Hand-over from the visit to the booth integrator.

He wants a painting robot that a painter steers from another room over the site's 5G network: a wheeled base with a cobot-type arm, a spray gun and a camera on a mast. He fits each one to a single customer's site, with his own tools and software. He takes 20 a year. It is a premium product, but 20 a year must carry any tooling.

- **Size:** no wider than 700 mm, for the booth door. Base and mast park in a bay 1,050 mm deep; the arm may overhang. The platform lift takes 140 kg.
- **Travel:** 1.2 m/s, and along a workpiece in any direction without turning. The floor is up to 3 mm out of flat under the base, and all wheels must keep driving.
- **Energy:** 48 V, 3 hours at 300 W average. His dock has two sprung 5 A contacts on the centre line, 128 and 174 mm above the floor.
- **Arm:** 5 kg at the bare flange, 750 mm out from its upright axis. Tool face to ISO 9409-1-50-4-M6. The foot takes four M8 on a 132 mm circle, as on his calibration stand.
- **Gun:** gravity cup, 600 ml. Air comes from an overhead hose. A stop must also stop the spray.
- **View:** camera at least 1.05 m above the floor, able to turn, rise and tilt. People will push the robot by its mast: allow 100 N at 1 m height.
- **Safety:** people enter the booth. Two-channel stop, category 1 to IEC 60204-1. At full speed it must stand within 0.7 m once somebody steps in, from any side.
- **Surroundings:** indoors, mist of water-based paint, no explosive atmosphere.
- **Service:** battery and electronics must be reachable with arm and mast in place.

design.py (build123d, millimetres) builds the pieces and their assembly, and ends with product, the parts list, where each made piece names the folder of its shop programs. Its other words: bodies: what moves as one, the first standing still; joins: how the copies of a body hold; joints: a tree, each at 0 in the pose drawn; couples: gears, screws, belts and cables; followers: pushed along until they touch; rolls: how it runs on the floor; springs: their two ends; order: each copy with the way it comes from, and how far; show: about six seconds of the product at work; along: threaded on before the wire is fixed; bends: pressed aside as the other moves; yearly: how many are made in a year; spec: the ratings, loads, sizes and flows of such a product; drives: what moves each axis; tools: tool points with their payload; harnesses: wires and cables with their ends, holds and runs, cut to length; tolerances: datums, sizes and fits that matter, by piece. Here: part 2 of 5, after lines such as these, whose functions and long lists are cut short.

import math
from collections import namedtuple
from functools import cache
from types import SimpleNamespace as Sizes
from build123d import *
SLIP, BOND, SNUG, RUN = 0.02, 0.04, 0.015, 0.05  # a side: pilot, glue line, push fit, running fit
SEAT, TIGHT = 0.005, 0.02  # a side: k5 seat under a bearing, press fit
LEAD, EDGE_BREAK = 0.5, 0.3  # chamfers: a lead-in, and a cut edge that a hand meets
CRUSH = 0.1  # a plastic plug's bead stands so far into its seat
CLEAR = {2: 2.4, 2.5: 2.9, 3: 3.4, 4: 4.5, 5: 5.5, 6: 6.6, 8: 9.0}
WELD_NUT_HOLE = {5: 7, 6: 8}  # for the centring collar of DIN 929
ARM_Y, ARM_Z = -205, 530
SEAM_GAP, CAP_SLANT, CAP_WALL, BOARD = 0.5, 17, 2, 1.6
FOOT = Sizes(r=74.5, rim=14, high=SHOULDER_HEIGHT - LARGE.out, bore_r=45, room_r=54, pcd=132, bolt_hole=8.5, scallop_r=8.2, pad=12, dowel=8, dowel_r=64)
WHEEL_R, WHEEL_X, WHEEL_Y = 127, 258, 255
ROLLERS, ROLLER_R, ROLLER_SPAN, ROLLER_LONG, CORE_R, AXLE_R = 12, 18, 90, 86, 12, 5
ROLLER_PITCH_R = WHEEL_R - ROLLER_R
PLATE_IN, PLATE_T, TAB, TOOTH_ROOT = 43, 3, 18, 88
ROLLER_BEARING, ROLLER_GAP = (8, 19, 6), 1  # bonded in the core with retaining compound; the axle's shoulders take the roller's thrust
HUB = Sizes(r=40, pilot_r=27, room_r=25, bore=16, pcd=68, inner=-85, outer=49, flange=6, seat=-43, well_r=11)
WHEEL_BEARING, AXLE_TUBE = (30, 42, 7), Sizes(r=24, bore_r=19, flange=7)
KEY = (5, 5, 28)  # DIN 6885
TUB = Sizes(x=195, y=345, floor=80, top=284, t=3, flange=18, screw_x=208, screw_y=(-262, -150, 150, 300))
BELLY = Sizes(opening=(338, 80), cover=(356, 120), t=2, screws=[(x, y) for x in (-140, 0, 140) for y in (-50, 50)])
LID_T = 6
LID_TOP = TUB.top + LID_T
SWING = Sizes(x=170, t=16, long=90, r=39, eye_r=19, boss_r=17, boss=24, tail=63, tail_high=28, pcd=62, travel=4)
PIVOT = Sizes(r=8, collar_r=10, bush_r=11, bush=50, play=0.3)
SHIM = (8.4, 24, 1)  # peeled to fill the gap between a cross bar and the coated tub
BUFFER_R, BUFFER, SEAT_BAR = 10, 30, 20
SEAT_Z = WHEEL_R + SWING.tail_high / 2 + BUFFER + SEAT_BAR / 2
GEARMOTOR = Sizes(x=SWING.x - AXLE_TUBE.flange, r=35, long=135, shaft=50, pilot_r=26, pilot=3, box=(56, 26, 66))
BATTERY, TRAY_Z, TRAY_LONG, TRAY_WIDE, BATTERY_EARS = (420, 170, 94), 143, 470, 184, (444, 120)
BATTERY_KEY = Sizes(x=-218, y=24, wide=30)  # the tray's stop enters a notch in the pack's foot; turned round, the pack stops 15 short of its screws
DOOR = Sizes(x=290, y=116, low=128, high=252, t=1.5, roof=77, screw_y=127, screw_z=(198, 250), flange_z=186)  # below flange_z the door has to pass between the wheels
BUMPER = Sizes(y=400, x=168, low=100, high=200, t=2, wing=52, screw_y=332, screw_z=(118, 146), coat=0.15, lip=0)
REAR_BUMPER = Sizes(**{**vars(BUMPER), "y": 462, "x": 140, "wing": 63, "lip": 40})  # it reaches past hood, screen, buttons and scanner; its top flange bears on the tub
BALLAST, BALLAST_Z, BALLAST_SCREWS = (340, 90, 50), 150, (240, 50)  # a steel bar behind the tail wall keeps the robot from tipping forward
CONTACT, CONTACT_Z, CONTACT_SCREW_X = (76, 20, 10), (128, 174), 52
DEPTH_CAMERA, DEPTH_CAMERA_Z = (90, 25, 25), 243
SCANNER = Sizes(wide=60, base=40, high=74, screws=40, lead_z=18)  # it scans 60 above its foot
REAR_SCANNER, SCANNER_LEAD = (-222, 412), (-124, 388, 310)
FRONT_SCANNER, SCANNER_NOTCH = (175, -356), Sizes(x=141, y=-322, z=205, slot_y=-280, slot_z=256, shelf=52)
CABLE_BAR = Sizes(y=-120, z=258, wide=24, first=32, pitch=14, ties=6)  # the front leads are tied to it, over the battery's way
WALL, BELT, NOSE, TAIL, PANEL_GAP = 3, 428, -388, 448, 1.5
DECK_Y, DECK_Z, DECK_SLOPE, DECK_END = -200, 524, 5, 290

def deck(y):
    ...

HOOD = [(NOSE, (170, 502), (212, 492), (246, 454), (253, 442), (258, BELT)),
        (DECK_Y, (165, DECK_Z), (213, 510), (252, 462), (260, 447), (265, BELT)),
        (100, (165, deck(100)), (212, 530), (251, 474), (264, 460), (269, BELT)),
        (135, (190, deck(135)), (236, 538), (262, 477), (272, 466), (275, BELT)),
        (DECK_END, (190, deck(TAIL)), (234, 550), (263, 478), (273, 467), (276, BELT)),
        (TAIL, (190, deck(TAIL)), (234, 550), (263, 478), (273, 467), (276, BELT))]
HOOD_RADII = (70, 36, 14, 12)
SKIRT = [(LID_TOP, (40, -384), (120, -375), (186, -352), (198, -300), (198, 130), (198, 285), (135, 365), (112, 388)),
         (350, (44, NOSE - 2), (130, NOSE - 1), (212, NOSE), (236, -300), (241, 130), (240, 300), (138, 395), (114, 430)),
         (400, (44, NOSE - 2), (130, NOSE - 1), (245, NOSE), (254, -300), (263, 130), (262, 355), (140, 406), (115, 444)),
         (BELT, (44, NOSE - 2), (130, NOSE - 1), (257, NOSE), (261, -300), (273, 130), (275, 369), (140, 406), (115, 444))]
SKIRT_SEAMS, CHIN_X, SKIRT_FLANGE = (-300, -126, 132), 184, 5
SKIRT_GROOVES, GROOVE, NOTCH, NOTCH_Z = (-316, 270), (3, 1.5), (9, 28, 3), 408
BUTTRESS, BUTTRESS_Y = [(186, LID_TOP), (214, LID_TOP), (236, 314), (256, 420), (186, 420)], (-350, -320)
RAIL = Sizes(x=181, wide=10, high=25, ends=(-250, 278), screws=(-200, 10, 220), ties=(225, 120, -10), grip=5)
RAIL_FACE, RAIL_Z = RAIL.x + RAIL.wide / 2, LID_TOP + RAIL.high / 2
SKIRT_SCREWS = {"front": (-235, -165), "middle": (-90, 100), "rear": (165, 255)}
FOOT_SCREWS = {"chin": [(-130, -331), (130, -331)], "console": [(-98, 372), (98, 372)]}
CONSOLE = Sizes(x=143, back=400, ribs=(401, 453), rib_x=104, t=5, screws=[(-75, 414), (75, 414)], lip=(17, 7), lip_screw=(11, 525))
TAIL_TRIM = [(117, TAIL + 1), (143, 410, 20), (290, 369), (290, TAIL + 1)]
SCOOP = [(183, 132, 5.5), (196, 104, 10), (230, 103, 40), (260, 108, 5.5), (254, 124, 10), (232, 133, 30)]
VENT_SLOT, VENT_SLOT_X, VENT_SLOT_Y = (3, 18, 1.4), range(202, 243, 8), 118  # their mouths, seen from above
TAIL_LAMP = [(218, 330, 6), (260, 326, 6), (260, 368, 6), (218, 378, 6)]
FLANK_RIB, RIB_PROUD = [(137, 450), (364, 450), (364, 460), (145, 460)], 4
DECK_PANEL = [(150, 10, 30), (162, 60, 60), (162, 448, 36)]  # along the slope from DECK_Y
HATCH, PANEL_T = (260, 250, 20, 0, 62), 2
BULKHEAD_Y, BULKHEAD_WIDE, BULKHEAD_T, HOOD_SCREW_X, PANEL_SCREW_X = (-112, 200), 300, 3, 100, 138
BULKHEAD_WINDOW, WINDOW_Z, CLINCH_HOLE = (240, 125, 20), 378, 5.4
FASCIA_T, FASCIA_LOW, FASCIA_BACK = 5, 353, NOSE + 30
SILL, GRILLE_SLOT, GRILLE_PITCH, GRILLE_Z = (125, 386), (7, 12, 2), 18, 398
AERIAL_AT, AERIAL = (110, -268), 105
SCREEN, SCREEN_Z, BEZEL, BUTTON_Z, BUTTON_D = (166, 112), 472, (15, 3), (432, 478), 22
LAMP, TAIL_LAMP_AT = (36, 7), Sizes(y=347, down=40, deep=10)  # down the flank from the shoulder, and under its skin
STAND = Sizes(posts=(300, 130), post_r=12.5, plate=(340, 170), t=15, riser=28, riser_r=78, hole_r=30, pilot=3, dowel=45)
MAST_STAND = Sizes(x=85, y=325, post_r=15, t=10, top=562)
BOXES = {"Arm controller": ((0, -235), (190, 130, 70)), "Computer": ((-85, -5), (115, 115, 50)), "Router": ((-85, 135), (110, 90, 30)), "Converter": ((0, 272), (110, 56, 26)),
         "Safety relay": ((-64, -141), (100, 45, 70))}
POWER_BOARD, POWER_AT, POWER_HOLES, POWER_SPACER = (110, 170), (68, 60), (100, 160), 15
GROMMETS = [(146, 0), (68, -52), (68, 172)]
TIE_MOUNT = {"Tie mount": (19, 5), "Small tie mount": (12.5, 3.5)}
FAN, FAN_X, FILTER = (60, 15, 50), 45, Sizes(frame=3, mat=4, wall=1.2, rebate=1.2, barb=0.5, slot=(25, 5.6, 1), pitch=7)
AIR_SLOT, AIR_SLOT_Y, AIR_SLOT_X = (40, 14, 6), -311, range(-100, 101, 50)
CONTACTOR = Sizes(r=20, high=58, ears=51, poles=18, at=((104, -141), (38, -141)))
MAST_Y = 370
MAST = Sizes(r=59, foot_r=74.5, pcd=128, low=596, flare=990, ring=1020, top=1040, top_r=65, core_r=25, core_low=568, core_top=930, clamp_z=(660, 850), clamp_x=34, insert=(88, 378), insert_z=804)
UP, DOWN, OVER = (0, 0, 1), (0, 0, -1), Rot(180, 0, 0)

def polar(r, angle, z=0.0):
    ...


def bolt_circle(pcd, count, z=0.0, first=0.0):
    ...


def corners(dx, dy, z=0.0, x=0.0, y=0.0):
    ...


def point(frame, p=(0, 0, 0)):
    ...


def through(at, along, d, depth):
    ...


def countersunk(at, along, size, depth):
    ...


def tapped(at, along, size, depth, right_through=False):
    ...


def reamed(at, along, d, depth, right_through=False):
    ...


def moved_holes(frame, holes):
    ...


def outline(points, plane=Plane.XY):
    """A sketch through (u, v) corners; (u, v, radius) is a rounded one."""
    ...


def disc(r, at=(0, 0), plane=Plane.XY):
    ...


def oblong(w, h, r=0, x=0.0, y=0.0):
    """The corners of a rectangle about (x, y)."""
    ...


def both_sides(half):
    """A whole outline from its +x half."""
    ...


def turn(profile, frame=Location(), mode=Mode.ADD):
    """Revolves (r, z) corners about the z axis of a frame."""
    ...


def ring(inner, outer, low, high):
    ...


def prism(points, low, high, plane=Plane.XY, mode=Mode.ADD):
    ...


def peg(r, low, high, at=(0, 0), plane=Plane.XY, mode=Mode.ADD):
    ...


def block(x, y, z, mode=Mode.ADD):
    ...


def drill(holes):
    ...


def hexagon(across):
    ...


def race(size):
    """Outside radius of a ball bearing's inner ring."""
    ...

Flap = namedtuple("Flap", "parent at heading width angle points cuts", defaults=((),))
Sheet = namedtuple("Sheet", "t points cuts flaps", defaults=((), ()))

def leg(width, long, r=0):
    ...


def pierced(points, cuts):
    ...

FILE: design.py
def flat_of(sheet, k, brushed):
    """The base (0) or the k-th flap. Brushing breaks its outline and windows on both sides."""
    own = (sheet, *sheet.flaps)[k]
    bends = [*[Pos(*f.at) * Rot(0, 0, f.heading) for f in sheet.flaps if f.parent == k], *([Location()] if k else [])]
    on_a_bend = lambda edge: any(abs(point(bend.inverse(), edge @ 0.5)[1]) < 0.01 for bend in bends)
    with BuildPart() as part:
        extrude(pierced(own.points, own.cuts), sheet.t, dir=UP)
        free = [e for e in part.edges().filter_by(Plane.XY) if not e.is_closed and not on_a_bend(e)] if brushed else []
        if free:
            chamfer(free, EDGE_BREAK)
    return part.part


def bend_section(width, t, brushed):
    x, c = width / 2, EDGE_BREAK
    return both_sides([(x - c, 0), (x, c), (x, t - c), (x - c, t)]) if brushed else leg(width, t)


def folded(sheet, holes=(), brushed=False):
    """Every bend has an inside radius of one thickness."""
    t, frames = sheet.t, [Location()]
    with BuildPart() as part:
        add(flat_of(sheet, 0, brushed))
        for k, flap in enumerate(sheet.flaps, 1):
            root, axis_z = frames[flap.parent] * Pos(*flap.at) * Rot(0, 0, flap.heading), 2 * t if flap.angle > 0 else -t
            frames.append(root * Pos(0, 0, axis_z) * Rot(flap.angle, 0, 0) * Pos(0, 0, -axis_z))
            revolve(root * outline(bend_section(flap.width, t, brushed), Plane.XZ), Axis((0, 0, axis_z), (flap.angle, 0, 0)).located(root), abs(flap.angle))
            add(frames[-1] * flat_of(sheet, k, brushed))
        if holes:
            drill(holes)
    return part.part


# ---------------------------------------------------------------- mecanum wheels: z is the axle, pointing outward
def wheel_plate_sheet(hand):
    """The wheel's inside is z = 0; each tab is bent 45 degrees inward, square to its roller."""
    bend = PLATE_T * math.tan(math.pi / 8)
    edge = ROLLER_SPAN / math.sqrt(2) - PLATE_IN - bend
    eye = PLATE_IN * math.sqrt(2) - ROLLER_SPAN / 2 - bend
    tip, heel = ROLLER_PITCH_R + TAB / 2, ROLLER_PITCH_R - TAB / 2
    tooth = [(ROLLER_PITCH_R - 3, -6), (tip, edge - 4), (tip, edge), (heel, edge), (heel, edge - 2), (TOOTH_ROOT, edge - 3)]
    teeth = [Rot(0, 0, hand * 360 * k / ROLLERS) for k in range(ROLLERS)]
    points = [tuple((t * Pos(u, hand * v)).position)[:2] for t in teeth for u, v in tooth]
    flaps = [Flap(0, tuple((t * Pos(ROLLER_PITCH_R, hand * edge)).position)[:2], hand * 360 * k / ROLLERS + 90 - 90 * hand, TAB, -45, leg(TAB, eye + 7, 6.5), [(0, eye, CLEAR[5])]) for k, t in enumerate(teeth)]
    return Sheet(PLATE_T, points, [(0, 0, 2 * HUB.pilot_r + 0.3), *[(*p[:2], CLEAR[6]) for p in bolt_circle(HUB.pcd, 4)]], flaps)


def make_right_hand_wheel_plate():
    return folded(wheel_plate_sheet(1))


def make_left_hand_wheel_plate():
    return folded(wheel_plate_sheet(-1))


HUB_FACE = PLATE_IN - HUB.flange


def hub_profile():
    """A drum between the two plates; the axle tube reaches into it."""
    h = HUB
    return [(h.room_r, -h.outer), (h.pilot_r - 1, -h.outer), (h.pilot_r, 1 - h.outer), (h.pilot_r, -PLATE_IN), (h.r, -PLATE_IN), (h.r, HUB_FACE), (h.room_r + LEAD, HUB_FACE), (h.room_r, HUB_FACE - LEAD)]


def hub_holes():
    return [tapped(p, along, 6, 14) for z, along in ((HUB_FACE, DOWN), (-PLATE_IN, UP)) for p in bolt_circle(HUB.pcd, 4, z)]


def make_wheel_hub():
    with BuildPart() as part:
        turn(hub_profile())
        drill(hub_holes())
    return part.part


def wheel_axle_profile():
    """Its bearing lies in the wheel's middle plane, so the robot's weight passes the gearbox by."""
    h, r, journal, half, shoulder, pilot = HUB, HUB.bore / 2, WHEEL_BEARING[0] / 2 + SEAT, WHEEL_BEARING[2] / 2, race(WHEEL_BEARING) - 0.4, HUB.room_r - SLIP
    return [(r, h.inner + LEAD), (r + LEAD, h.inner), (journal - 1.5, h.inner), (journal - 0.5, h.inner + 1), (journal - 0.5, -half - 2), (journal, -half - 0.5), (journal, half), (shoulder, half),
            (shoulder, HUB_FACE - 7), (shoulder + 3, HUB_FACE - 4), (pilot - LEAD, HUB_FACE - 4), (pilot, HUB_FACE - 4 + LEAD), (pilot, HUB_FACE), (h.r, HUB_FACE),
            (h.r, PLATE_IN), (h.pilot_r, PLATE_IN), (h.pilot_r, h.outer - 1), (h.pilot_r - 1, h.outer), (h.well_r, h.outer), (h.well_r, h.seat), (r, h.seat)]


KEYWAY, WHEEL_AXLE_HOLES = HUB.bore / 2 + 2.3, [through(p, DOWN, CLEAR[6], HUB.flange) for p in bolt_circle(HUB.pcd, 4, PLATE_IN)]


def make_wheel_axle():
    with BuildPart() as part:
        turn(wheel_axle_profile())
        block((0, KEYWAY), (-KEY[0] / 2, KEY[0] / 2), (HUB.inner, HUB.seat), Mode.SUBTRACT)
        drill(WHEEL_AXLE_HOLES)
    return part.part


def make_hub_cap():
    r = HUB.well_r
    with BuildPart() as part:
        turn([(0, 0), (r - 1.2, 0), (r - 1.2, -8), (r - LEAD, -8), (r + CRUSH, -7), (r + CRUSH, -5.5), (r, -5), (r, 0), (r + 3, 0), (r + 3, 2, 1.5), (0, 2)])
    return part.part


def roller_end_r():
    """At its end the barrel still touches the wheel's rolling circle."""
    s = ROLLER_LONG / 2
    return round(WHEEL_R - math.hypot(ROLLER_PITCH_R, s / math.sqrt(2)), 1)


def make_roller_tyre():
    s = ROLLER_LONG / 2
    with BuildPart() as part:
        with BuildSketch(Plane.XZ):
            with BuildLine():
                Polyline((roller_end_r(), s), (CORE_R, s), (CORE_R, -s), (roller_end_r(), -s))
                ThreePointArc((roller_end_r(), -s), (ROLLER_R, 0), (roller_end_r(), s))
            make_face()
        revolve(axis=Axis.Z)
    return part.part


def end_for_end(half):
    """A whole profile from its +z half."""
    return [*[(r, -z) for r, z in reversed(half)], *half]


CORE_END = ROLLER_SPAN / 2 - ROLLER_GAP
ROLLER_SEAT, CORE_SEAT_R, CORE_BORE_R = CORE_END - ROLLER_BEARING[2], ROLLER_BEARING[1] / 2 + SLIP, 8
CORE_PROFILE = end_for_end([(CORE_R, CORE_END), (CORE_SEAT_R + 0.3, CORE_END), (CORE_SEAT_R, CORE_END - 0.3), (CORE_SEAT_R, ROLLER_SEAT), (CORE_BORE_R, ROLLER_SEAT)])


def make_roller_core():
    with BuildPart() as part:
        turn(CORE_PROFILE)
    return part.part


def end_holes(size, low, high, depth):
    return [tapped((0, 0, low), UP, size, depth), tapped((0, 0, high), DOWN, size, depth)]


def post_profile(r, long):
    return [(0, 0), (r - LEAD, 0), (r, LEAD), (r, long - LEAD), (r - LEAD, long), (0, long)]


AXLE_END, JOURNAL_R = ROLLER_SPAN / 2, ROLLER_BEARING[0] / 2 - SEAT
AXLE_PROFILE = end_for_end([(AXLE_R, ROLLER_SEAT), (JOURNAL_R, ROLLER_SEAT), (JOURNAL_R, AXLE_END - LEAD), (JOURNAL_R - 0.3, AXLE_END), (0, AXLE_END)])
AXLE_HOLES = end_holes(5, -AXLE_END, AXLE_END, 9)


def make_roller_axle():
    with BuildPart() as part:
        turn(AXLE_PROFILE)
        drill(AXLE_HOLES)
    return part.part


# ---------------------------------------------------------------- wheel drives
def gearmotor_holes():
    return [tapped(p, DOWN, 5, 11, True) for p in bolt_circle(SWING.pcd, 4, 0, 45)]


def make_gearmotor():
    """Its flange is z = 0, its driver box on +y."""
    g, (wide, high, long) = GEARMOTOR, GEARMOTOR.box
    with BuildPart() as part:
        turn([(0, -g.long), (g.r - 3, -g.long), (g.r, 3 - g.long), (g.r, -64), (g.r - 2, -62), (g.r, -60), (g.r, 0), (g.pilot_r - SLIP, 0), (g.pilot_r - SLIP, g.pilot), (10 + RUN, g.pilot), (10 + RUN, -30), (0, -30)])
        block((-wide / 2, wide / 2), (15, g.r + high), (3 - g.long, 3 + long - g.long))
        drill(gearmotor_holes())
    return part.part


HUB_STOP = WHEEL_X + HUB.inner - GEARMOTOR.x
KEY_Z = HUB_STOP + 20
SHAFT_HOLE = tapped((0, 0, GEARMOTOR.shaft), DOWN, 6, 16, True)


def make_key():
    with BuildPart() as part:
        prism(oblong(KEY[0], KEY[2], 2.4), HUB.bore / 2 - 3, HUB.bore / 2 - 3 + KEY[1], Plane.YZ)
    return part.part


def make_gearmotor_shaft():
    with BuildPart() as part:
        turn([(0, -30), (10, -30), (10, HUB_STOP), (HUB.bore / 2 - 0.01, HUB_STOP), (HUB.bore / 2 - 0.01, GEARMOTOR.shaft), (0, GEARMOTOR.shaft)], Rot(0, 0, 180))
        add(Pos(0, 0, KEY_Z) * make_key(), mode=Mode.SUBTRACT)
        drill([SHAFT_HOLE])
    return part.part


def axle_tube_profile():
    """Its flange is clamped between gearbox and swing arm; its far end carries the wheel bearing, which floats endwise."""
    a, g, seat_r = AXLE_TUBE, GEARMOTOR, WHEEL_BEARING[1] / 2
    r, end = a.r - SLIP, WHEEL_X - g.x + WHEEL_BEARING[2] / 2 + 1
    floor = end - WHEEL_BEARING[2] - 2
    return [(a.bore_r, g.pilot + 0.3), (g.pilot_r, g.pilot + 0.3), (g.pilot_r, LEAD), (g.pilot_r + LEAD, 0), (g.r + 1, 0), (g.r + 1, a.flange), (r, a.flange), (r, a.flange + SWING.t),
            (r - 0.3, a.flange + SWING.t + 1), (r - 0.3, end - LEAD), (r - 0.8, end), (seat_r + LEAD, end), (seat_r, end - LEAD), (seat_r, floor), (a.bore_r, floor)]


AXLE_TUBE_HOLES = [through(p, UP, CLEAR[5], AXLE_TUBE.flange) for p in bolt_circle(SWING.pcd, 4, 0, 45)]


def make_axle_tube():
    with BuildPart() as part:
        turn(axle_tube_profile())
        drill(AXLE_TUBE_HOLES)
    return part.part


def swing_sketch():
    s = SWING
    with BuildSketch() as sketch:
        add(outline([(-s.long - s.eye_r, -s.eye_r + 3, 14), (0, -s.r - 1, 40), (s.r - 3, 5 - s.r, 16), (s.r + 4, -s.tail_high / 2, 9), (s.tail + 13, -s.tail_high / 2, 2),
                     (s.tail + 13, s.tail_high / 2, 2), (s.r + 4, s.tail_high / 2, 9), (s.r - 3, s.r - 5, 16), (0, s.r + 1, 40), (-s.long - s.eye_r, s.eye_r - 3, 14)]))
    return sketch.sketch


def swing_holes():
    s = SWING
    return [*[countersunk(p, DOWN, 5, s.t) for p in bolt_circle(s.pcd, 4, s.t, 45)], reamed((-s.long, 0, s.t), DOWN, 2 * PIVOT.bush_r, s.t + s.boss, True),
            tapped((s.tail, s.tail_high / 2, s.t / 2), (0, -1, 0), 6, s.tail_high, True)]


def make_swing_arm():
    """The boss lengthens the bush's press seat, which carries the overhung wheel's moment. Retaining compound also bonds the bush in."""
    s = SWING
    with BuildPart() as part:
        extrude(swing_sketch(), s.t, dir=UP)
        peg(s.boss_r, -s.boss, 0, (-s.long, 0))
        turn([(0, 0), (AXLE_TUBE.r + LEAD, 0), (AXLE_TUBE.r, LEAD), (AXLE_TUBE.r, s.t), (0, s.t)], mode=Mode.SUBTRACT)
        drill(swing_holes())
    return part.part


INSIDE_X = TUB.x - TUB.t
BAR_X = INSIDE_X - SHIM[2]


def bush_profile():
    p, top, r = PIVOT, BAR_X - PIVOT.play - SWING.x, PIVOT.bush_r + TIGHT
    low = top - p.bush
    return [(p.r, low + LEAD), (p.r + LEAD, low), (r - 0.3, low), (r - 0.3, -SWING.boss - 1), (r, -SWING.boss), (r, SWING.t), (r + 3, SWING.t), (r + 3, top), (p.r + LEAD, top), (p.r, top - LEAD)]


def make_pivot_bush():
    with BuildPart() as part:
        turn(bush_profile())
    return part.part


def pivot_profile():
    """Of the journals' 0.08 of play, 0.06 is left once the bushes are pressed in."""
    r, shoulder = PIVOT.r - 0.04, BAR_X - 2 * PIVOT.play - PIVOT.bush
    return end_for_end([(PIVOT.collar_r, shoulder), (r, shoulder), (r, BAR_X - LEAD), (r - LEAD, BAR_X), (0, BAR_X)])


CROSS_HOLES = end_holes(8, -BAR_X, BAR_X, 16)


def make_pivot_shaft():
    with BuildPart() as part:
        turn(pivot_profile())
        drill(CROSS_HOLES)
    return part.part


def make_spring_seat():
    with BuildPart() as part:
        prism(oblong(SEAT_BAR, SEAT_BAR), -BAR_X, BAR_X)
        drill(CROSS_HOLES)
    return part.part


def make_rubber_spring():
    with BuildPart() as part:
        peg(BUFFER_R, 0, BUFFER)
        peg(3, -12, 0)
    return part.part


# ---------------------------------------------------------------- chassis
def tub_sheet():
    t, foot = TUB.t, TUB.floor + 2 * TUB.t
    sill, roof = TRAY_Z - foot, TRAY_Z + t + BATTERY[2] + 3 - foot
    cuts = [both_sides([(TRAY_WIDE / 2 + 0.4, sill), (TRAY_WIDE / 2 + 0.4, roof, 3), (22, roof, 3), (22, roof + 22, 6)])]
    for end in (-1, 1):
        cuts += [oblong(60, 64, 8, end * WHEEL_Y, WHEEL_R + 3 - foot), (end * (WHEEL_Y - SWING.long), WHEEL_R - foot, CLEAR[8]), (end * (WHEEL_Y + SWING.tail), SEAT_Z - foot, CLEAR[8]),
                 *[(end * DOOR.screw_y, z - foot, WELD_NUT_HOLE[5]) for z in DOOR.screw_z], *[(end * BUMPER.screw_y, z - foot, WELD_NUT_HOLE[6]) for z in BUMPER.screw_z]]
    high = TUB.top - 2 * t - foot
    n = SCANNER_NOTCH
    notched = [(-TUB.y, 0), (TUB.y, 0), (TUB.y, n.z - foot), (-n.y, n.z - foot, 4), (-n.y, n.slot_z - foot, 4), (-n.slot_y, n.slot_z - foot, 4), (-n.slot_y, high), (-TUB.y, high)]
    walls = [Flap(0, (side * (TUB.x - 2 * t), 0), -90 * side, 2 * TUB.y, 90, points, cuts) for side, points in ((1, notched), (-1, leg(2 * TUB.y, high)))]
    floor = [c for y in (-WHEEL_Y, WHEEL_Y) for c in (oblong(*BELLY.opening, 6, 0, y), *[(u, y + v, WELD_NUT_HOLE[5]) for u, v in BELLY.screws])]
    flanges = []
    for wall, side, front in ((1, 1, n.slot_y), (2, -1, -TUB.y)):
        long, mid = TUB.y - front, (TUB.y + front) / 2
        flanges.append(Flap(wall, (-side * mid, high), 0, long, -90, leg(long, TUB.flange, 5), [(side * (mid - y), TUB.screw_x - TUB.x - t, 7) for y in TUB.screw_y]))
    return Sheet(t, oblong(2 * (TUB.x - 2 * t), 2 * TUB.y), floor, [*walls, *flanges])


def make_chassis_tub():
    return folded(tub_sheet(), brushed=True)


def belly_sheet():
    return Sheet(BELLY.t, oblong(*BELLY.cover, 8), [(*p, 6) for p in BELLY.screws])


def make_belly_cover():
    return folded(belly_sheet(), brushed=True)


def tail_wall_sheet():
    x = INSIDE_X - 0.2
    return Sheet(TUB.t, both_sides([(x, TUB.floor + TUB.t, 4), (x, TUB.top)]), [(*p[:2], CLEAR[8]) for p in corners(*BALLAST_SCREWS, y=BALLAST_Z)])


def make_tail_wall():
    return folded(tail_wall_sheet())


def make_ballast():
    """Its face on the tail wall is z = 0."""
    with BuildPart() as part:
        prism(oblong(*BALLAST[:2]), 0, BALLAST[2])
        chamfer(part.edges(), LEAD)
        drill([tapped(p, UP, 8, 16) for p in corners(*BALLAST_SCREWS)])
    return part.part


def end_wall_sheet():
    n, (*right, (left, _), heel) = SCANNER_NOTCH, tail_wall_sheet().points
    return Sheet(TUB.t, [*right, (-n.x, TUB.top), (-n.x, n.z, 3), (left, n.z), heel],
                 [(0, DEPTH_CAMERA_Z, 22), (-22.5, DEPTH_CAMERA_Z, CLEAR[3]), (22.5, DEPTH_CAMERA_Z, CLEAR[3]), oblong(170, 40, 12, 0, 145)])


def make_end_wall():
    return folded(end_wall_sheet())


def shelf_sheet():
    wide, long = SCANNER.wide, SCANNER_NOTCH.shelf
    return Sheet(TUB.t, both_sides([(wide / 2, -wide / 2, 16), (wide / 2, long - wide / 2, 3)]), [(*h.at[:2], CLEAR[3]) for h in SCANNER_HOLES])


def make_scanner_shelf():
    return folded(shelf_sheet())


def cable_bar_sheet():
    b = CABLE_BAR
    return Sheet(TUB.t, oblong(2 * INSIDE_X, b.wide), [oblong(5, 8, 1.5, b.first + (k - 0.5) * b.pitch) for k in range(b.ties + 1)])


def make_cable_bar():
    return folded(cable_bar_sheet())


def tray_sheet():
    """A channel with a flared mouth at +x and a stop off centre at the far end."""
    t, key, x, y = TUB.t, BATTERY_KEY, TRAY_LONG / 2, TRAY_WIDE / 2 - 2 * TUB.t
    root, edges = key.x + t, (key.y + key.wide / 2, key.y - key.wide / 2)
    relief = [(-x, edges[0] + 4), (root + 4, edges[0] + 4), (root + 4, edges[0]), (root, edges[0]), (root, edges[1]), (root + 4, edges[1]), (root + 4, edges[1] - 4), (-x, edges[1] - 4)]
    return Sheet(t, [*oblong(2 * x, 2 * y), *relief], [(u, v, WELD_NUT_HOLE[5]) for u, v, _ in corners(*BATTERY_EARS)],
                 [*[Flap(0, (0, side * y), 90 - 90 * side, TRAY_LONG, 90, leg(TRAY_LONG, 24)) for side in (1, -1)], Flap(0, (root, key.y), 90, key.wide, 90, leg(key.wide, 14, 4)),
                  *[Flap(k, (side * x, 17), -90 * side, 14, -25, leg(14, 18, 4)) for k, side in ((1, 1), (2, -1))]])


def make_battery_tray():
    return folded(tray_sheet())


def make_battery():
    with BuildPart() as part:
        prism(oblong(*BATTERY[1:], 5, 0, BATTERY[2] / 2), -BATTERY[0] / 2, BATTERY[0] / 2, Plane.YZ)
        prism(oblong(BATTERY_EARS[0] + 16, BATTERY_EARS[1] + 20, 5), 0, 2)
        prism(oblong(40, BATTERY_KEY.wide + 10, 3, BATTERY_KEY.x + TUB.t - 20, BATTERY_KEY.y), 0, 2, mode=Mode.SUBTRACT)
        drill([through(p, UP, CLEAR[5], 2) for p in corners(*BATTERY_EARS)])
    return part.part


def door_sheet():
    """Its outer face is z = 0, and y is the height above the floor."""
    d, t = DOOR, DOOR.t
    wide, low, deep = 2 * d.y - 4 * t, d.low + 2 * t, d.x - TUB.x - 4 * t
    high, mid = d.high - low, (d.high + low) / 2
    rise = deep / math.tan(math.radians(d.roof))
    flange = d.high - 1 + rise - d.flange_z
    flange_mid = d.flange_z + flange / 2
    flaps = [Flap(0, (0, d.high), 0, wide - 2, d.roof, leg(wide - 2, deep + 4)), Flap(0, (0, low), 180, wide - 2, 90, leg(wide - 2, deep + 2))]
    for side in (1, -1):
        flaps += [Flap(0, (side * wide / 2, mid), -90 * side, high - 2, 90, [(side * (high / 2 - 1), 0), (side * (high / 2 - 1), deep), (-side * (high / 2 - 1 + rise), deep), (-side * (high / 2 - 1), 0)]),
                  Flap(len(flaps) + 1, (side * (mid - flange_mid), deep), 0, flange, -90, leg(flange, 18, 4), [(side * (flange_mid - z), d.screw_y - d.y - t, 6) for z in d.screw_z])]
    return Sheet(t, oblong(wide, high, 0, 0, mid), (), flaps)


def make_battery_door():
    return folded(door_sheet(), brushed=True)


def bumper_sheet(b=BUMPER):
    """Its outer face is z = 0, and y is the height above the floor."""
    t, a = b.t, math.radians(b.wing)
    high, mid = b.high - b.low - 4 * t, (b.high + b.low) / 2
    wing = (TUB.x + b.coat - t - b.x) / math.cos(a)
    corner, deep = 2 * t + wing * math.sin(a), b.y - TUB.y - 2 * t - 0.5
    eye = b.y - b.screw_y - corner
    shelf = both_sides([(b.x - 2, 0), (TUB.x - 3, corner - 2 * t), (TUB.x - 3, deep)])
    lower = leg(2 * b.x - 4, b.lip, 6) if b.lip else shelf
    flaps = [Flap(0, (0, mid + side * high / 2), 90 - 90 * side, 2 * b.x - 4, 90, points) for side, points in ((1, shelf), (-1, lower))]
    for side in (1, -1):
        top, step = -side * (high / 2 - 2), side * (mid - b.screw_z[1] - 14)
        flaps += [Flap(0, (side * b.x, mid), -90 * side, high - 4, b.wing, leg(high - 4, wing)),
                  Flap(len(flaps) + 1, (0, wing), 0, high - 4, 90 - b.wing, [(-top, 0), (-top, eye + 13, 4), (step, eye + 13, 4), (step, eye - 8, 3), (top, eye - 8, 3), (top, 0)], [(side * (mid - z), eye, 7) for z in b.screw_z])]
    cuts = [*[oblong(CONTACT[0] + 5, CONTACT[1] + 5, 1, 0, z) for z in CONTACT_Z], *[(side * CONTACT_SCREW_X, mid, CLEAR[4]) for side in (-1, 1)]]
    return Sheet(t, oblong(2 * b.x, high, 0, 0, mid), cuts if b is BUMPER else (), flaps)


def make_bumper():
    return folded(bumper_sheet(), brushed=True)


def make_rear_bumper():
    return folded(bumper_sheet(REAR_BUMPER), brushed=True)


# Two screws hold each contact; a third clamps the cable's lug straight on the brass, in a window of the block
CONTACT_BACK, CONTACT_HOLD_X, LUG_X, LUG_WINDOW = 8, 31, -15, (48, 14, 3)
CONTACT_HOLES = [tapped((x, 0, 0), DOWN, 4, 6.6) for x in (-CONTACT_HOLD_X, LUG_X, CONTACT_HOLD_X)]


def make_contact_block():
    mid = (BUMPER.high + BUMPER.low) / 2
    with BuildPart() as part:
        prism(oblong(2 * CONTACT_SCREW_X + 16, 80, 5, 0, mid), BUMPER.t, CONTACT_BACK + 3)
        for z in CONTACT_Z:
            prism(oblong(CONTACT[0] + 4.2, CONTACT[1] + 4.2, 1, 0, z), 0, BUMPER.t)
            prism(oblong(CONTACT[0] + 0.6, CONTACT[1] + 0.6, 0, 0, z), 0, CONTACT_BACK, mode=Mode.SUBTRACT)
            prism(oblong(*LUG_WINDOW, 0, z), CONTACT_BACK, CONTACT_BACK + 3, mode=Mode.SUBTRACT)
        drill([through((side * x, y, 0), UP, CLEAR[4], CONTACT_BACK + 3) for side in (-1, 1) for x, y in [*[(CONTACT_HOLD_X, z) for z in CONTACT_Z], (CONTACT_SCREW_X, mid)]])
    return part.part


def make_charging_contact():
    with BuildPart() as part:
        prism(oblong(*CONTACT[:2]), -CONTACT[2], 0)
        drill(CONTACT_HOLES)
    return part.part


DEPTH_CAMERA_HOLES = [tapped((x, 0, 0), UP, 3, 6, True) for x in (-22.5, 22.5)]


def make_depth_camera():
    wide, high, deep = DEPTH_CAMERA
    with BuildPart() as part:
        prism(oblong(wide, high, high / 2 - 0.5), 0, deep)
        prism(oblong(wide - 5, high - 5, high / 2 - 3), deep - 0.6, deep, mode=Mode.SUBTRACT)
        drill([*DEPTH_CAMERA_HOLES, *[through((x, 0, deep), DOWN, 11, 3) for x in (-32, -16, 4, 32)]])
    return part.part


SCANNER_HOLES = [tapped(p, UP, 3, 8, True) for p in bolt_circle(SCANNER.screws, 2)]


def make_laser_scanner():
    s, r = SCANNER, SCANNER.wide / 2
    with BuildPart() as part:
        prism(oblong(s.wide, s.wide, 16), 0, s.base)
        turn([(0, s.base), (r - 2, s.base), (r - 5, s.high - 6), (r - 4, s.high - 6), (r - 4, s.high, 4), (0, s.high)])
        drill(SCANNER_HOLES)
    return part.part


def box_screws(name):
    (x, y), (wide, long, _) = BOXES[name]
    return [(x + side * (wide / 2 + 7), y + side * (long / 2 - 12)) for side in (-1, 1)]


def make_box(name):
    """A bought electronic unit with a mounting flange on two sides."""
    (x, y), (wide, long, high) = BOXES[name]
    with BuildPart() as part:
        prism(oblong(wide, long, 4), 0, high)
        prism(oblong(wide + 28, long - 10, 3), 0, 2)
        for k in range(int(wide // 10) - 1):
            block((8 + 10 * k - wide / 2, 12 + 10 * k - wide / 2), (-long / 2, -5), (high - 5, high), Mode.SUBTRACT)
        drill([through((u - x, v - y, 0), UP, CLEAR[4], 2) for u, v in box_screws(name)])
    return part.part


CONTACTOR_POLES = [tapped((side * CONTACTOR.poles / 2, 0, CONTACTOR.high), DOWN, 5, 10, True) for side in (-1, 1)]


def make_contactor():
    c = CONTACTOR
    with BuildPart() as part:
        turn([(0, 0), (c.r, 0), (c.r, c.high, 2), (0, c.high)])
        prism(oblong(c.ears + 10, 14, 6), 0, 2)
        prism(oblong(1.5, 30), c.high, c.high + 8)
        drill([*CONTACTOR_POLES, *[through((side * c.ears / 2, 0, 0), UP, CLEAR[4], 2) for side in (-1, 1)]])
    return part.part


STAND_POSTS = corners(*STAND.posts, LID_TOP, 0, ARM_Y)
MAST_POSTS = [(side * MAST_STAND.x, MAST_STAND.y, LID_TOP) for side in (-1, 1)]
POWER_POSTS = [*corners(*POWER_HOLES), (-POWER_HOLES[0] / 2, 0, 0), (POWER_HOLES[0] / 2, 0, 0)]
LID_SCREWS, RAIL_SCREWS = ([(side * x, y) for side in (-1, 1) for y in ys] for x, ys in ((TUB.screw_x, TUB.screw_y), (RAIL.x, RAIL.screws)))
CONTACTOR_SCREWS = [(x + side * CONTACTOR.ears / 2, y) for x, y in CONTACTOR.at for side in (-1, 1)]


def bulkhead_feet(y):
    return [(x, y + 21) for x in (-125, 125)]


def lid_sheet():
    x, y, (sx, sy), ear = TUB.x + TUB.t + TUB.flange, TUB.y + 5, REAR_SCANNER, SCANNER.wide / 2 + 3
    points = [(-x, -y, 25), (x, -y, 25), (x, y + 12, 25), (135, y + 12, 10), (110, 386, 10), (-165, 386, 8), (sx + ear + 4, sy + ear, 16), (sx - ear, sy + ear, 18), (sx - ear, sy - ear, 18), (-x, y - 25, 10)]
    cuts = [*[(*p[:2], CLEAR[8]) for p in (*STAND_POSTS, *MAST_POSTS)], *[(*p, 30) for p in GROMMETS], *[oblong(*AIR_SLOT, u, AIR_SLOT_Y) for u in AIR_SLOT_X]]
    return Sheet(LID_T, points, cuts)


def lid_holes():
    sized = [*[(p, 5) for places in (*FOOT_SCREWS.values(), RAIL_SCREWS, *map(bulkhead_feet, BULKHEAD_Y)) for p in places],
             *[(p, 4) for places in (*map(box_screws, BOXES), CONTACTOR_SCREWS) for p in places], *[((POWER_AT[0] + x, POWER_AT[1] + y), 3) for x, y, _ in POWER_POSTS]]
    return [*[tapped((*p, LID_T), DOWN, size, LID_T, True) for p, size in sized], *[countersunk((*p, LID_T), DOWN, 6, LID_T) for p in LID_SCREWS],
            *moved_holes(Pos(*REAR_SCANNER, LID_T), [through(h.at, DOWN, CLEAR[3], LID_T) for h in SCANNER_HOLES])]


def make_chassis_lid():
    return folded(lid_sheet(), lid_holes())


def make_grommet():
    with BuildPart() as part:
        turn([(12.5, -2), (17, -2), (17, 0), (15, 0), (15, LID_T), (17, LID_T), (17, LID_T + 2), (12.5, LID_T + 2)])
    return part.part


def make_tie_mount(kind):
    wide, high = TIE_MOUNT[kind]
    with BuildPart() as part:
        prism(oblong(wide, wide, 2), 0, 0.3 * high)
        prism(oblong(2 * high, high), 0, high)
        block((-high / 2, high / 2), (-high, high), (0.3 * high, 0.7 * high), Mode.SUBTRACT)
    return part.part


def make_power_board():
    with BuildPart() as part:
        extrude(pierced(oblong(*POWER_BOARD, 3), [(x, y, 3.2) for x, y, _ in POWER_POSTS]), BOARD, dir=UP)
    return part.part


# ---------------------------------------------------------------- upper frame
ARM_PLATE_Z = ARM_Z - STAND.riser - STAND.t
ARM_POST, MAST_POST = ARM_PLATE_Z - LID_TOP, MAST_STAND.top - MAST_STAND.t - LID_TOP


def post_holes(long):
    return end_holes(8, 0, long, 18)


def post(r, long):
    with BuildPart() as part:
        turn(post_profile(r, long))
        drill(post_holes(long))
    return part.part


def make_arm_post():
    return post(STAND.post_r, ARM_POST)


def make_mast_post():
    return post(MAST_STAND.post_r, MAST_POST)


RAIL_HOLES = [*[through((0, -RAIL.high / 2, y), (0, 1, 0), CLEAR[5], RAIL.high) for y in RAIL.screws],
              *[tapped((RAIL.wide / 2, 0, y), (-1, 0, 0), 5, RAIL.wide, True) for pair in SKIRT_SCREWS.values() for y in pair]]


def make_skirt_rail():
    """Its z runs along the robot."""
    with BuildPart() as part:
        prism(oblong(RAIL.wide, RAIL.high), *RAIL.ends)
        drill(RAIL_HOLES)
    return part.part


ARM_PLATE = oblong(*STAND.plate, 18)
ARM_TIE = Pos(-STAND.hole_r - 14, ARM_Y, ARM_PLATE_Z) * Rot(180, 0, 0)


def arm_plate_holes():
    return [*[countersunk(p, DOWN, 8, STAND.t) for p in corners(*STAND.posts, STAND.t)], *[tapped(p, DOWN, 8, STAND.t, True) for p in bolt_circle(FOOT.pcd, 4, STAND.t, 45)],
            through((AERIAL_AT[0], AERIAL_AT[1] + 3 - ARM_Y, STAND.t), DOWN, 24, STAND.t), reamed((0, FOOT.dowel_r, STAND.t), DOWN, FOOT.dowel + 2 * SNUG, STAND.t, True)]


def make_arm_plate():
    with BuildPart() as part:
        extrude(pierced(ARM_PLATE, [(0, 0, 2 * STAND.hole_r)]), STAND.t, dir=UP)
        turn([(0, 0), (FOOT.room_r + LEAD, 0), (FOOT.room_r, -LEAD), (FOOT.room_r, -STAND.pilot - 0.5), (0, -STAND.pilot - 0.5)], Pos(0, 0, STAND.t), Mode.SUBTRACT)
        drill(arm_plate_holes())
    return part.part


def riser_profile():
    """A pilot on each face centres it in the arm plate and the foot on it; one dowel clocks all three."""
    s, r = STAND, FOOT.room_r - RUN
    low, top = -s.pilot, s.riser + s.pilot
    return [(48, low), (r - LEAD, low), (r, low + LEAD), (r, 0), (s.riser_r, 0), (s.riser_r, s.riser - 1), (s.riser_r - 1, s.riser), (r, s.riser), (r, top - LEAD), (r - LEAD, top), (48, top)]


RISER_HOLES = [*[through(p, DOWN, CLEAR[8], STAND.riser) for p in bolt_circle(FOOT.pcd, 4, STAND.riser, 45)], reamed((0, FOOT.dowel_r, STAND.riser), DOWN, FOOT.dowel, STAND.riser, True)]

def make_arm_riser():
    with BuildPart() as part:
        turn(riser_profile())
        drill(RISER_HOLES)
    return part.part


def mast_plate_sheet():
    return Sheet(MAST_STAND.t, both_sides([(105, -72, 12), (105, -26, 12), (88, -8, 12), (88, 60, 12)]), [(0, 0, 40)])


def mast_plate_holes():
    t = MAST_STAND.t
    return [*[countersunk((x, y - MAST_Y, t), DOWN, 8, t) for x, y, _ in MAST_POSTS], *[tapped(p, DOWN, 6, t, True) for p in bolt_circle(MAST.pcd, 4, t, 45)],
            *[tapped((x, y - MAST_Y, t), DOWN, 5, t, True) for x, y in CONSOLE.screws]]


def make_mast_plate():
    return folded(mast_plate_sheet(), mast_plate_holes())


DECK = Pos(0, DECK_Y, DECK_Z) * Rot(DECK_SLOPE, 0, 0)


def deck_screws(x, z=0.0, ys=BULKHEAD_Y):
    """Places in the deck's frame, over the bulkheads' top flanges."""
    return [(side * x, y - DECK_Y + 23, z) for y in ys for side in (-1, 1)]


def bulkhead_frame(y):
    return Plane((0, y, 0), x_dir=(-1, 0, 0), z_dir=(0, 1, 0)).location


BULKHEAD_TIES = [Plane((0, y + BULKHEAD_T, 456), x_dir=(side, 0, -0.6), z_dir=(0, 1, 0)).location for y, side in zip(BULKHEAD_Y, (1, -1))]


def bulkhead_sheet(y):
    t, wide = BULKHEAD_T, BULKHEAD_WIDE
    low, high = LID_TOP + 2 * t, deck(y + 2 * t) - (WALL + 2 * t) / math.cos(math.radians(DECK_SLOPE))
    return Sheet(t, oblong(wide, high - low, 0, 0, (high + low) / 2), [oblong(*BULKHEAD_WINDOW, 0, WINDOW_Z)],
                 [Flap(0, (0, high), 0, wide, 90 - DECK_SLOPE, leg(wide, 28, 4)), Flap(0, (0, low), 180, wide, 90, leg(wide, 26, 4), [(x, v - y - 2 * t, 6) for x, v in bulkhead_feet(y)])])


def bulkhead_holes(y):
    return moved_holes(bulkhead_frame(y).inverse() * DECK, [through(p, DOWN, CLINCH_HOLE, BULKHEAD_T + 0.2) for x in (HOOD_SCREW_X, PANEL_SCREW_X) for p in deck_screws(x, 0.1 - WALL, [y])])


def make_front_bulkhead():
    return folded(bulkhead_sheet(BULKHEAD_Y[0]), bulkhead_holes(BULKHEAD_Y[0]))


def make_rear_bulkhead():
    return folded(bulkhead_sheet(BULKHEAD_Y[1]), bulkhead_holes(BULKHEAD_Y[1]))


def make_edge_trim():
    wide, high, r = BULKHEAD_WINDOW
    window = lambda by: oblong(wide + 2 * by, high + 2 * by, r + by, 0, WINDOW_Z)
    with BuildPart() as part:
        prism(window(0), 0, BULKHEAD_T)
        for low in (-1.5, BULKHEAD_T):
            prism(window(2), low, low + 1.5)
        prism(window(-2), -1.5, BULKHEAD_T + 1.5, mode=Mode.SUBTRACT)
    return part.part


FAN_HOLES = [through(p, UP, CLEAR[4], FAN[1]) for p in corners(FAN[2], FAN[2])]


def make_fan_filter():
    with BuildPart() as part:
        prism(oblong(FAN[0] - 2, FAN[0] - 2, 3), 0, FILTER.rebate)
        prism(oblong(FAN[0], FAN[0], 4), FILTER.rebate, FILTER.frame)
        peg(FAN[0] / 2 - 2, 0, FILTER.frame, mode=Mode.SUBTRACT)
        for bar in (oblong(FAN[0] - 2, 2), oblong(2, FAN[0] - 2)):
            prism(bar, 0, FILTER.frame)
        drill([countersunk((*h.at[:2], FILTER.frame), DOWN, 4, FILTER.frame) for h in FAN_HOLES])
    return part.part


def make_filter_mat():
    with BuildPart() as part:
        prism(oblong(FAN[0], FAN[0], 4), 0, FILTER.mat)
    return part.part


def make_filter_cover():
    f, inside, top = FILTER, FAN[0] / 2 + 0.1, FILTER.frame + FILTER.mat
    barb = [(inside, 0), (inside, f.rebate), (FAN[0] / 2 - f.barb, f.rebate)]
    with BuildPart() as part:
        prism(oblong(2 * (inside + f.wall), 2 * (inside + f.wall), 5), 0, top + f.wall)
        prism(oblong(2 * inside, 2 * inside, 4), 0, top, mode=Mode.SUBTRACT)
        for side in (-1, 1):
            prism(flipped(barb, side), -10, 10, Plane.XZ)
            for k in range(8):
                prism(oblong(*f.slot, side * (f.slot[0] / 2 + 1), (k - 3.5) * f.pitch), top, top + f.wall, mode=Mode.SUBTRACT)
    return part.part


def make_fan():
    with BuildPart() as part:
        extrude(pierced(oblong(FAN[0], FAN[0], 4), [(0, 0, FAN[0] - 3)]), FAN[1], dir=UP)
        peg(13, 0, FAN[1])
        with Locations((0, 0, FAN[1] / 2)), PolarLocations(20.5, 7):
            Box(17, 13, 1, rotation=(40, 0, 0))
        drill(FAN_HOLES)
    return part.part


# ---------------------------------------------------------------- body covers
def inset(points, by):
    """Counter-clockwise corners moved inward, and for each +1 if it is convex, else -1."""
    moved = []
    for a, b, c in zip([points[-1], *points], points, [*points[1:], points[0]]):
        u, v = (Vector(b) - Vector(a)).normalized(), (Vector(c) - Vector(b)).normalized()
        p = Vector(b) + Vector(-u.Y - v.Y, u.X + v.X) * (by / (1 + u.dot(v)))
        moved.append((p.X, p.Y, math.copysign(1, u.cross(v).Z)))
    return moved


def hood_section(row, depth, low):
    (x0, z0), (x1, z1) = row[-2:]
    half = [(x1 + (x1 - x0) * (z1 - low) / (z0 - z1), low), *row[-2:0:-1]]
    radii = [0, *HOOD_RADII[::-1], *HOOD_RADII, 0]
    return [(x, z, r - sign * depth) if r else (x, z) for (x, z, sign), r in zip(inset(both_sides(half), depth), radii)]


def bonnet_row(y):
    k = (y - NOSE) / (DECK_Y - NOSE)
    return (y, *[(a[0] + k * (b[0] - a[0]), a[1] + k * (b[1] - a[1])) for a, b in zip(HOOD[0][1:], HOOD[1][1:])])


@cache
def hood_body(depth=0.0, past=10):
    """All that lies so deep under the hood's skin. It runs on past nose, tail and belt line."""
    ramp = [(y + 0.3 * depth, *rest) for y, *rest in HOOD[2:4]]  # keeps the wall even where the haunches rise
    with BuildPart() as body:
        loft([outline(hood_section(row, depth, BELT - 20 - 2 * depth), Plane.XZ.offset(-row[0])) for row in (bonnet_row(NOSE - past), HOOD[1], *ramp, HOOD[4], (TAIL + past, *HOOD[-1][1:]))], ruled=True)
    return body.part


def flipped(points, side):
    return [(side * p[0], *p[1:]) for p in points]


BONNET_SLOPE = math.degrees(math.atan2(DECK_Z - HOOD[0][1][1], DECK_Y - NOSE))
AERIAL_FRAME = Pos(*AERIAL_AT, DECK_Z + (AERIAL_AT[1] - DECK_Y) * math.tan(math.radians(BONNET_SLOPE))) * Rot(BONNET_SLOPE, 0, 0)
HOOD_WINDOWS = [oblong(*HATCH), *[flipped(points, side) for points in (SCOOP, TAIL_LAMP) for side in (1, -1)]]
HOOD_EYES = [(0, ARM_Y, STAND.riser_r + 1.5), (0, MAST_Y - 1, MAST.foot_r - 3)]


def hood_holes():
    return [*moved_holes(DECK, [*[countersunk(p, DOWN, 4, WALL + 0.1) for p in deck_screws(HOOD_SCREW_X, 0.01)], *[through(p, DOWN, 6, WALL + 0.2) for p in deck_screws(PANEL_SCREW_X, 0.1)]]),
            *moved_holes(AERIAL_FRAME, [through((0, 0, 0.1), DOWN, 8.5, WALL + 0.2)])]


def make_hood():
    with BuildPart() as part:
        add(hood_body())
        add(hood_body(WALL, 12), mode=Mode.SUBTRACT)
        block((-300, 300), (NOSE, TAIL), (BELT, 600), Mode.INTERSECT)
        for points in (*HOOD_WINDOWS, TAIL_TRIM, flipped(TAIL_TRIM, -1)):
            prism(points, BELT - 1, 600, mode=Mode.SUBTRACT)
        for x, y, r in HOOD_EYES:
            peg(r, BELT, 600, (x, y), mode=Mode.SUBTRACT)
        drill(hood_holes())
    return part.part


def hood_insert(window, proud, slots=()):
    """Fills a window of the hood from below, and is bonded under its rim."""
    plan = lambda by: [(x, y, p[2] - by) for (x, y, _), p in zip(inset([p[:2] for p in window], by), window)]
    with BuildPart() as rim:
        prism(plan(-5), BELT + 44, 600)
        add(hood_body(WALL + 0.1), mode=Mode.INTERSECT)
        add(hood_body(WALL + 2.5, 12), mode=Mode.SUBTRACT)
        add(skirt_body(SKIRT_WALL + 0.6), mode=Mode.INTERSECT)
    with BuildPart() as part:
        prism(plan(0.4), BELT + 44.5, 600)
        add(hood_body(-proud), mode=Mode.INTERSECT)
        add(hood_body(WALL + 1, 12), mode=Mode.SUBTRACT)
        add(rim.part)
        for slot in slots:
            extrude(slot, 3 * WALL, both=True, mode=Mode.SUBTRACT)
    return part.part


def other_side(piece):
    with BuildPart() as part:
        add(piece)
        mirror(about=Plane.YZ, mode=Mode.REPLACE)
    return part.part


def vent_slot(x):
    """Sketched on the hood's skin and cut square to it, so that the bars between the slots have no feather edges."""
    mouth, normal = hood_body().find_intersection_points(Axis((x, VENT_SLOT_Y, 600), DOWN))[0]
    skin = Plane(mouth, z_dir=normal)
    on_skin = lambda u, v: tuple(skin.to_local_coords(skin.intersect(Axis((u, v, 0), UP))))[:2]
    return outline([(*on_skin(u, v), r) for u, v, r in oblong(*VENT_SLOT, x, VENT_SLOT_Y)], skin)


@cache
def make_left_vent():
    return hood_insert(SCOOP, -0.5, [vent_slot(x) for x in VENT_SLOT_X])


def make_right_vent():
    return other_side(make_left_vent())


def tail_lamp_plane(side):
    """The lamp's light face, which looks out through its lens; z points into the body."""
    shoulder, flank = (Vector(side * x, TAIL_LAMP_AT.y, z) for x, z in HOOD[-1][2:4])
    down = (flank - shoulder).normalized()
    return Plane(shoulder + down * TAIL_LAMP_AT.down, x_dir=down, z_dir=(side * down.Z, 0, -side * down.X)).offset(TAIL_LAMP_AT.deep)


@cache
def make_left_tail_lens():
    seat, half, inside = tail_lamp_plane(1), LAMP[0] / 2, WALL - TAIL_LAMP_AT.deep
    with BuildPart() as part:
        add(hood_insert(TAIL_LAMP, 1.5))
        for x in range(-12, 13, 6):  # flutes on the inside spread the light
            peg(2.8, 2 - half, half - 2, (x, inside + 2.3), Plane(seat.location * Plane.XZ.location))
        for side in (-1, 1):  # the lamp is bonded on two rails
            prism(oblong(2.5, 2 * half - 4, 0, side * (half - 1.25)), inside, 0, seat)
    return part.part


def make_right_tail_lens():
    return other_side(make_left_tail_lens())


@cache
def make_left_flank_rib():
    with BuildPart() as part:
        prism(FLANK_RIB, 250, 300, Plane.YZ)
        add(hood_body(-RIB_PROUD), mode=Mode.INTERSECT)
        add(hood_body(-0.1, 12), mode=Mode.SUBTRACT)
    return part.part


def make_right_flank_rib():
    return other_side(make_left_flank_rib())


def deck_panel_sketch():
    with BuildSketch() as sketch:
        add(outline(both_sides(DECK_PANEL)))
        add(disc(STAND.riser_r + 2, (0, ARM_Y - DECK_Y)), mode=Mode.SUBTRACT)
        with Locations(*deck_screws(PANEL_SCREW_X)):
            Circle(2.5, mode=Mode.SUBTRACT)
    return sketch.sketch


def make_deck_panel():
    with BuildPart() as part:
        extrude(deck_panel_sketch(), PANEL_T, dir=UP)
    return part.part


@cache
def skirt_body(depth):
    levels = [*SKIRT, (590 + depth, *SKIRT[-1][1:])]
    with BuildPart() as body:
        loft([outline([p[:2] for p in inset(both_sides(row[1:]), depth)], Plane.XY.offset(row[0])) for row in levels], ruled=True)
    return body.part


SKIRT_WALL = 4


@cache
def skirt():
    """The lower body as one shell with its floor flange; at the tail it rises to the hood."""
    with BuildPart() as room:
        add(skirt_body(SKIRT_WALL))
        split(bisect_by=Plane.XY.offset(LID_TOP + SKIRT_FLANGE))
        prism([(x - SKIRT_WALL, max(z, LID_TOP + SKIRT_FLANGE)) for x, z in BUTTRESS], SKIRT_WALL - BUTTRESS_Y[1], -SKIRT_WALL - BUTTRESS_Y[0], Plane.XZ)
        for y in (y for pair in SKIRT_SCREWS.values() for y in pair):  # a boss between two gussets at each screw
            block((RAIL_FACE, 300), (y - 9, y + 9), (LID_TOP, LID_TOP + RAIL.high), Mode.SUBTRACT)
            for v in (y - 9, y + 9):
                prism([(RAIL_FACE, LID_TOP), (300, LID_TOP), (300, 405), (258, 405), (RAIL_FACE, LID_TOP + RAIL.high)], -v - 1.5, 1.5 - v, Plane.XZ, Mode.SUBTRACT)
        prism([(206, 340), (300, 340), (300, BELT), (228, BELT)], -FASCIA_BACK - 4.4, -FASCIA_BACK - 0.4, Plane.XZ, Mode.SUBTRACT)  # stop behind the fascia
    with BuildPart() as tail:
        block((-264, 264), (360, TAIL + 5), (BELT - 10, 600))
        add(hood_body(WALL + 0.6), mode=Mode.INTERSECT)
        block((-300, 300), (NOSE - 10, TAIL + 10), (LID_TOP - 10, BELT - 0.6))
    with BuildPart() as grooves:
        for y in SKIRT_GROOVES:
            block((190, 300), (y - GROOVE[0] / 2, y + GROOVE[0] / 2), (LID_TOP + 20, BELT))
        for y in (*SKIRT_GROOVES, *[seam - PANEL_GAP for seam in SKIRT_SEAMS[1:]]):
            prism(oblong(*NOTCH, y, NOTCH_Z), 200, 300, Plane.YZ)
        add(skirt_body(GROOVE[1]), mode=Mode.SUBTRACT)
    with BuildPart() as shell:
        add(skirt_body(0))
        add(grooves.part, mode=Mode.SUBTRACT)
        prism(BUTTRESS, -BUTTRESS_Y[1], -BUTTRESS_Y[0], Plane.XZ)
        add(room.part, mode=Mode.SUBTRACT)
        add(tail.part, mode=Mode.INTERSECT)
        prism(both_sides([(RAIL_FACE, -322, 10), (RAIL_FACE, 285, 4), (167, 285, 5), (108, 360, 10)]), LID_TOP - 1, LID_TOP + 10, mode=Mode.SUBTRACT)
        prism(both_sides([(209, FASCIA_LOW - 0.5), (240.5, 400), (254, BELT + 3)]), -8 - NOSE, 5 - NOSE, Plane.XZ, Mode.SUBTRACT)
        loft([outline(both_sides([(207, FASCIA_LOW - 5), (207, FASCIA_LOW - 1), top]), Plane.XZ.offset(-y))
              for y, top in ((NOSE + 1, (SILL[0], FASCIA_LOW)), (FASCIA_BACK - FASCIA_T - 0.3, SILL))], ruled=True)
    return shell.part


def skirt_panel(plan, kind):
    add(skirt())
    prism(plan, LID_TOP - 1, 600, mode=Mode.INTERSECT)
    drill([*[through((*p, LID_TOP), UP, 6, SKIRT_FLANGE) for p in FOOT_SCREWS.get(kind, ())],
           *[through((RAIL_FACE + x, y, RAIL_Z), (1, 0, 0), d, 40) for y in SKIRT_SCREWS.get(kind, ()) for x, d in ((0, 6), (RAIL.grip, 11))]])


def make_chin():
    with BuildPart() as part:
        skirt_panel(both_sides([(CHIN_X, NOSE - 5), (CHIN_X, SKIRT_SEAMS[0] - 12)]), "chin")
        block((-95, 95), (FASCIA_BACK, FASCIA_BACK + 4), (FASCIA_LOW - 6, SILL[1]))  # backs the fascia
        block((-95, 95), (FASCIA_BACK - 12, FASCIA_BACK + 4), (FASCIA_LOW - 6, FASCIA_LOW))
    return part.part


@cache
def make_left_front_skirt():
    y1 = SKIRT_SEAMS[1] - PANEL_GAP
    with BuildPart() as part:
        skirt_panel([(CHIN_X + PANEL_GAP, NOSE - 5), (300, NOSE - 5), (300, y1), (CHIN_X + PANEL_GAP, y1)], "front")
    return part.part


def make_right_front_skirt():
    return other_side(make_left_front_skirt())


@cache
def make_left_middle_skirt():
    y0, y1 = SKIRT_SEAMS[1], SKIRT_SEAMS[2] - 2 * PANEL_GAP
    with BuildPart() as part:
        skirt_panel([(160, y0), (300, y0), (300, y1), (160, y1)], "middle")
    return part.part


def make_right_middle_skirt():
    return other_side(make_left_middle_skirt())


def wall_frame(k, side, along, z):
    """On the outside of an upright tail wall, so far from its k-th corner toward the front; z points out of it."""
    (x1, y1), (x0, y0) = SKIRT[-1][k - 1:k + 1]
    run = Vector(side * (x1 - x0), y1 - y0).normalized()
    return Plane(Vector(side * x0, y0, z) + run * along, x_dir=run * -side, z_dir=Vector(-run.Y, run.X) * side).location


CORNER_WALL, CONSOLE_CHEEK = 7, 8
BUTTON_FRAMES = [wall_frame(CONSOLE_CHEEK, -1, math.dist(*SKIRT[-1][-2:]) / 2, z) for z in BUTTON_Z]
LIP_SCREWS = {side: wall_frame(CORNER_WALL, side, *CONSOLE.lip_screw) for side in (1, -1)}


@cache
def make_left_rear_skirt():
    with BuildPart() as part:
        skirt_panel([(CONSOLE.x + PANEL_GAP, SKIRT_SEAMS[2]), (300, SKIRT_SEAMS[2]), (300, TAIL), (CONSOLE.x + PANEL_GAP, TAIL)], "rear")
        drill(moved_holes(LIP_SCREWS[1], [through((0, 0, 1), DOWN, 3.6, SKIRT_WALL + 2)]))
    return part.part


def make_right_rear_skirt():
    return other_side(make_left_rear_skirt())


SCREEN_FRAME = Plane((0, SKIRT[-1][-1][1] - SKIRT_WALL, SCREEN_Z), x_dir=(1, 0, 0), z_dir=(0, -1, 0))
SCREEN_SCREWS, SCREEN_BOSS, PILOT = corners(SCREEN[0] + 28, SCREEN[1] - 30), 9, 2.3
CONSOLE_FOOT, CONSOLE_KNEE = (Vector(0, row[-1][1], row[0]) for row in SKIRT[:2])
FAN_WAY = Vector(1, 0, 0).cross(CONSOLE_FOOT - CONSOLE_KNEE).normalized()
FAN_FRAMES = [Plane((CONSOLE_FOOT + CONSOLE_KNEE) / 2 + Vector(side * FAN_X, 0), x_dir=(-1, 0, 0), z_dir=FAN_WAY).location for side in (1, -1)]
FAN_BACK, SHELF_Z = -SKIRT_WALL * FAN_WAY.Y - FAN[1], MAST_STAND.top - MAST_STAND.t - CONSOLE.t


def make_rear_console():
    c, (wide, proud), (lap, thick) = CONSOLE, BEZEL, CONSOLE.lip
    with BuildPart() as ribs:
        for z, reach in ((c.ribs[0], c.x), (c.ribs[1], -c.rib_x), (SHELF_Z, c.x)):
            block((-c.x, reach), (c.back, TAIL), (z, z + c.t))
        add(skirt_body(GROOVE[1]), mode=Mode.INTERSECT)
    with BuildPart() as part:
        skirt_panel(both_sides([(c.x, 300), (c.x, TAIL)]), "console")
        add(ribs.part)
        for side in (1, -1):
            lip = flipped([(6, 2), (-2, 2), (-2, SKIRT_WALL), (-lap, SKIRT_WALL), (-lap, SKIRT_WALL + thick), (6, SKIRT_WALL + thick)], side)
            prism(lip, BELT, SHELF_Z + c.t, Plane(wall_frame(CORNER_WALL, side, 0, 0) * Rot(-90, 0, 0)))
            drill(moved_holes(LIP_SCREWS[side], [through((0, 0, 1 - SKIRT_WALL), DOWN, PILOT, thick + 2)]))
        loft([outline(oblong(SCREEN[0] + 2 * rim, SCREEN[1] + 2 * rim, 6), SCREEN_FRAME.offset(-SKIRT_WALL - out)) for rim, out in ((wide, 0), (wide - proud, proud))], ruled=True)
        prism(oblong(*SCREEN, 3), -SKIRT_WALL - proud, 1, SCREEN_FRAME, Mode.SUBTRACT)
        for p in SCREEN_SCREWS:
            peg(4.5, -1, SCREEN_BOSS, p, SCREEN_FRAME)
            peg(PILOT / 2, 0, SCREEN_BOSS, p, SCREEN_FRAME, Mode.SUBTRACT)
        bore = lambda at, d: through((*at[:2], 1), DOWN, d, SKIRT_WALL + 1.5)
        drill([*[h for frame in BUTTON_FRAMES for h in moved_holes(frame, [bore((0, 0), BUTTON_D + 0.5)])],
               *[h for frame in FAN_FRAMES for h in moved_holes(frame, [bore((0, 0), FAN[0] - 4), *[bore(h.at, h.d) for h in FAN_HOLES]])],
               *[through((*p, SHELF_Z), UP, 6, c.t) for p in c.screws], through(Vector(SCANNER_LEAD) + Vector(polar(12, 135)), polar(-1, 135), 19, 24)])
    return part.part


def make_screen():
    with BuildPart() as part:
        prism(oblong(SCREEN[0] + 12, SCREEN[1] + 12, 3), 0, 16)
        prism(oblong(SCREEN[0] - 1, SCREEN[1] - 1, 3), -3, 0)
        prism(oblong(SCREEN[0] + 38, SCREEN[1] - 18, 3), SCREEN_BOSS, SCREEN_BOSS + 2)
        drill([through((x, y, SCREEN_BOSS), UP, CLEAR[3], 2) for x, y, _ in SCREEN_SCREWS])
    return part.part


def make_stop_button():
    r = BUTTON_D / 2
    with BuildPart() as part:
        turn([(0, -36), (r - 1, -36), (r - 1, -14), (r, -14), (r, 0), (15, 0), (15, 6), (9, 6), (9, 13), (19, 13), (19, 24, 7), (0, 24)])
    return part.part


def make_start_button():
    r = BUTTON_D / 2
    with BuildPart() as part:
        turn([(0, -36), (r - 1, -36), (r - 1, -14), (r, -14), (r, 0), (16, 0), (14, 7), (11, 7), (11, 10, 1), (0, 10)])
    return part.part


def make_nut(d, across, high):
    with BuildPart() as part:
        extrude(pierced(hexagon(across), [(0, 0, d)]), high, dir=UP)
    return part.part


def make_weld_nut(d, across, high):
    with BuildPart() as part:
        add(make_nut(d, across, high))
        turn(ring(d / 2, WELD_NUT_HOLE[d] / 2 - RUN, -0.7, 0))
    return part.part


def make_lock_nut(d, across, body, high):
    with BuildPart() as part:
        add(make_nut(d, across, body))
        turn([(d / 2, body), (0.47 * across, body), (0.4 * across, high), (d / 2, high)])
    return part.part
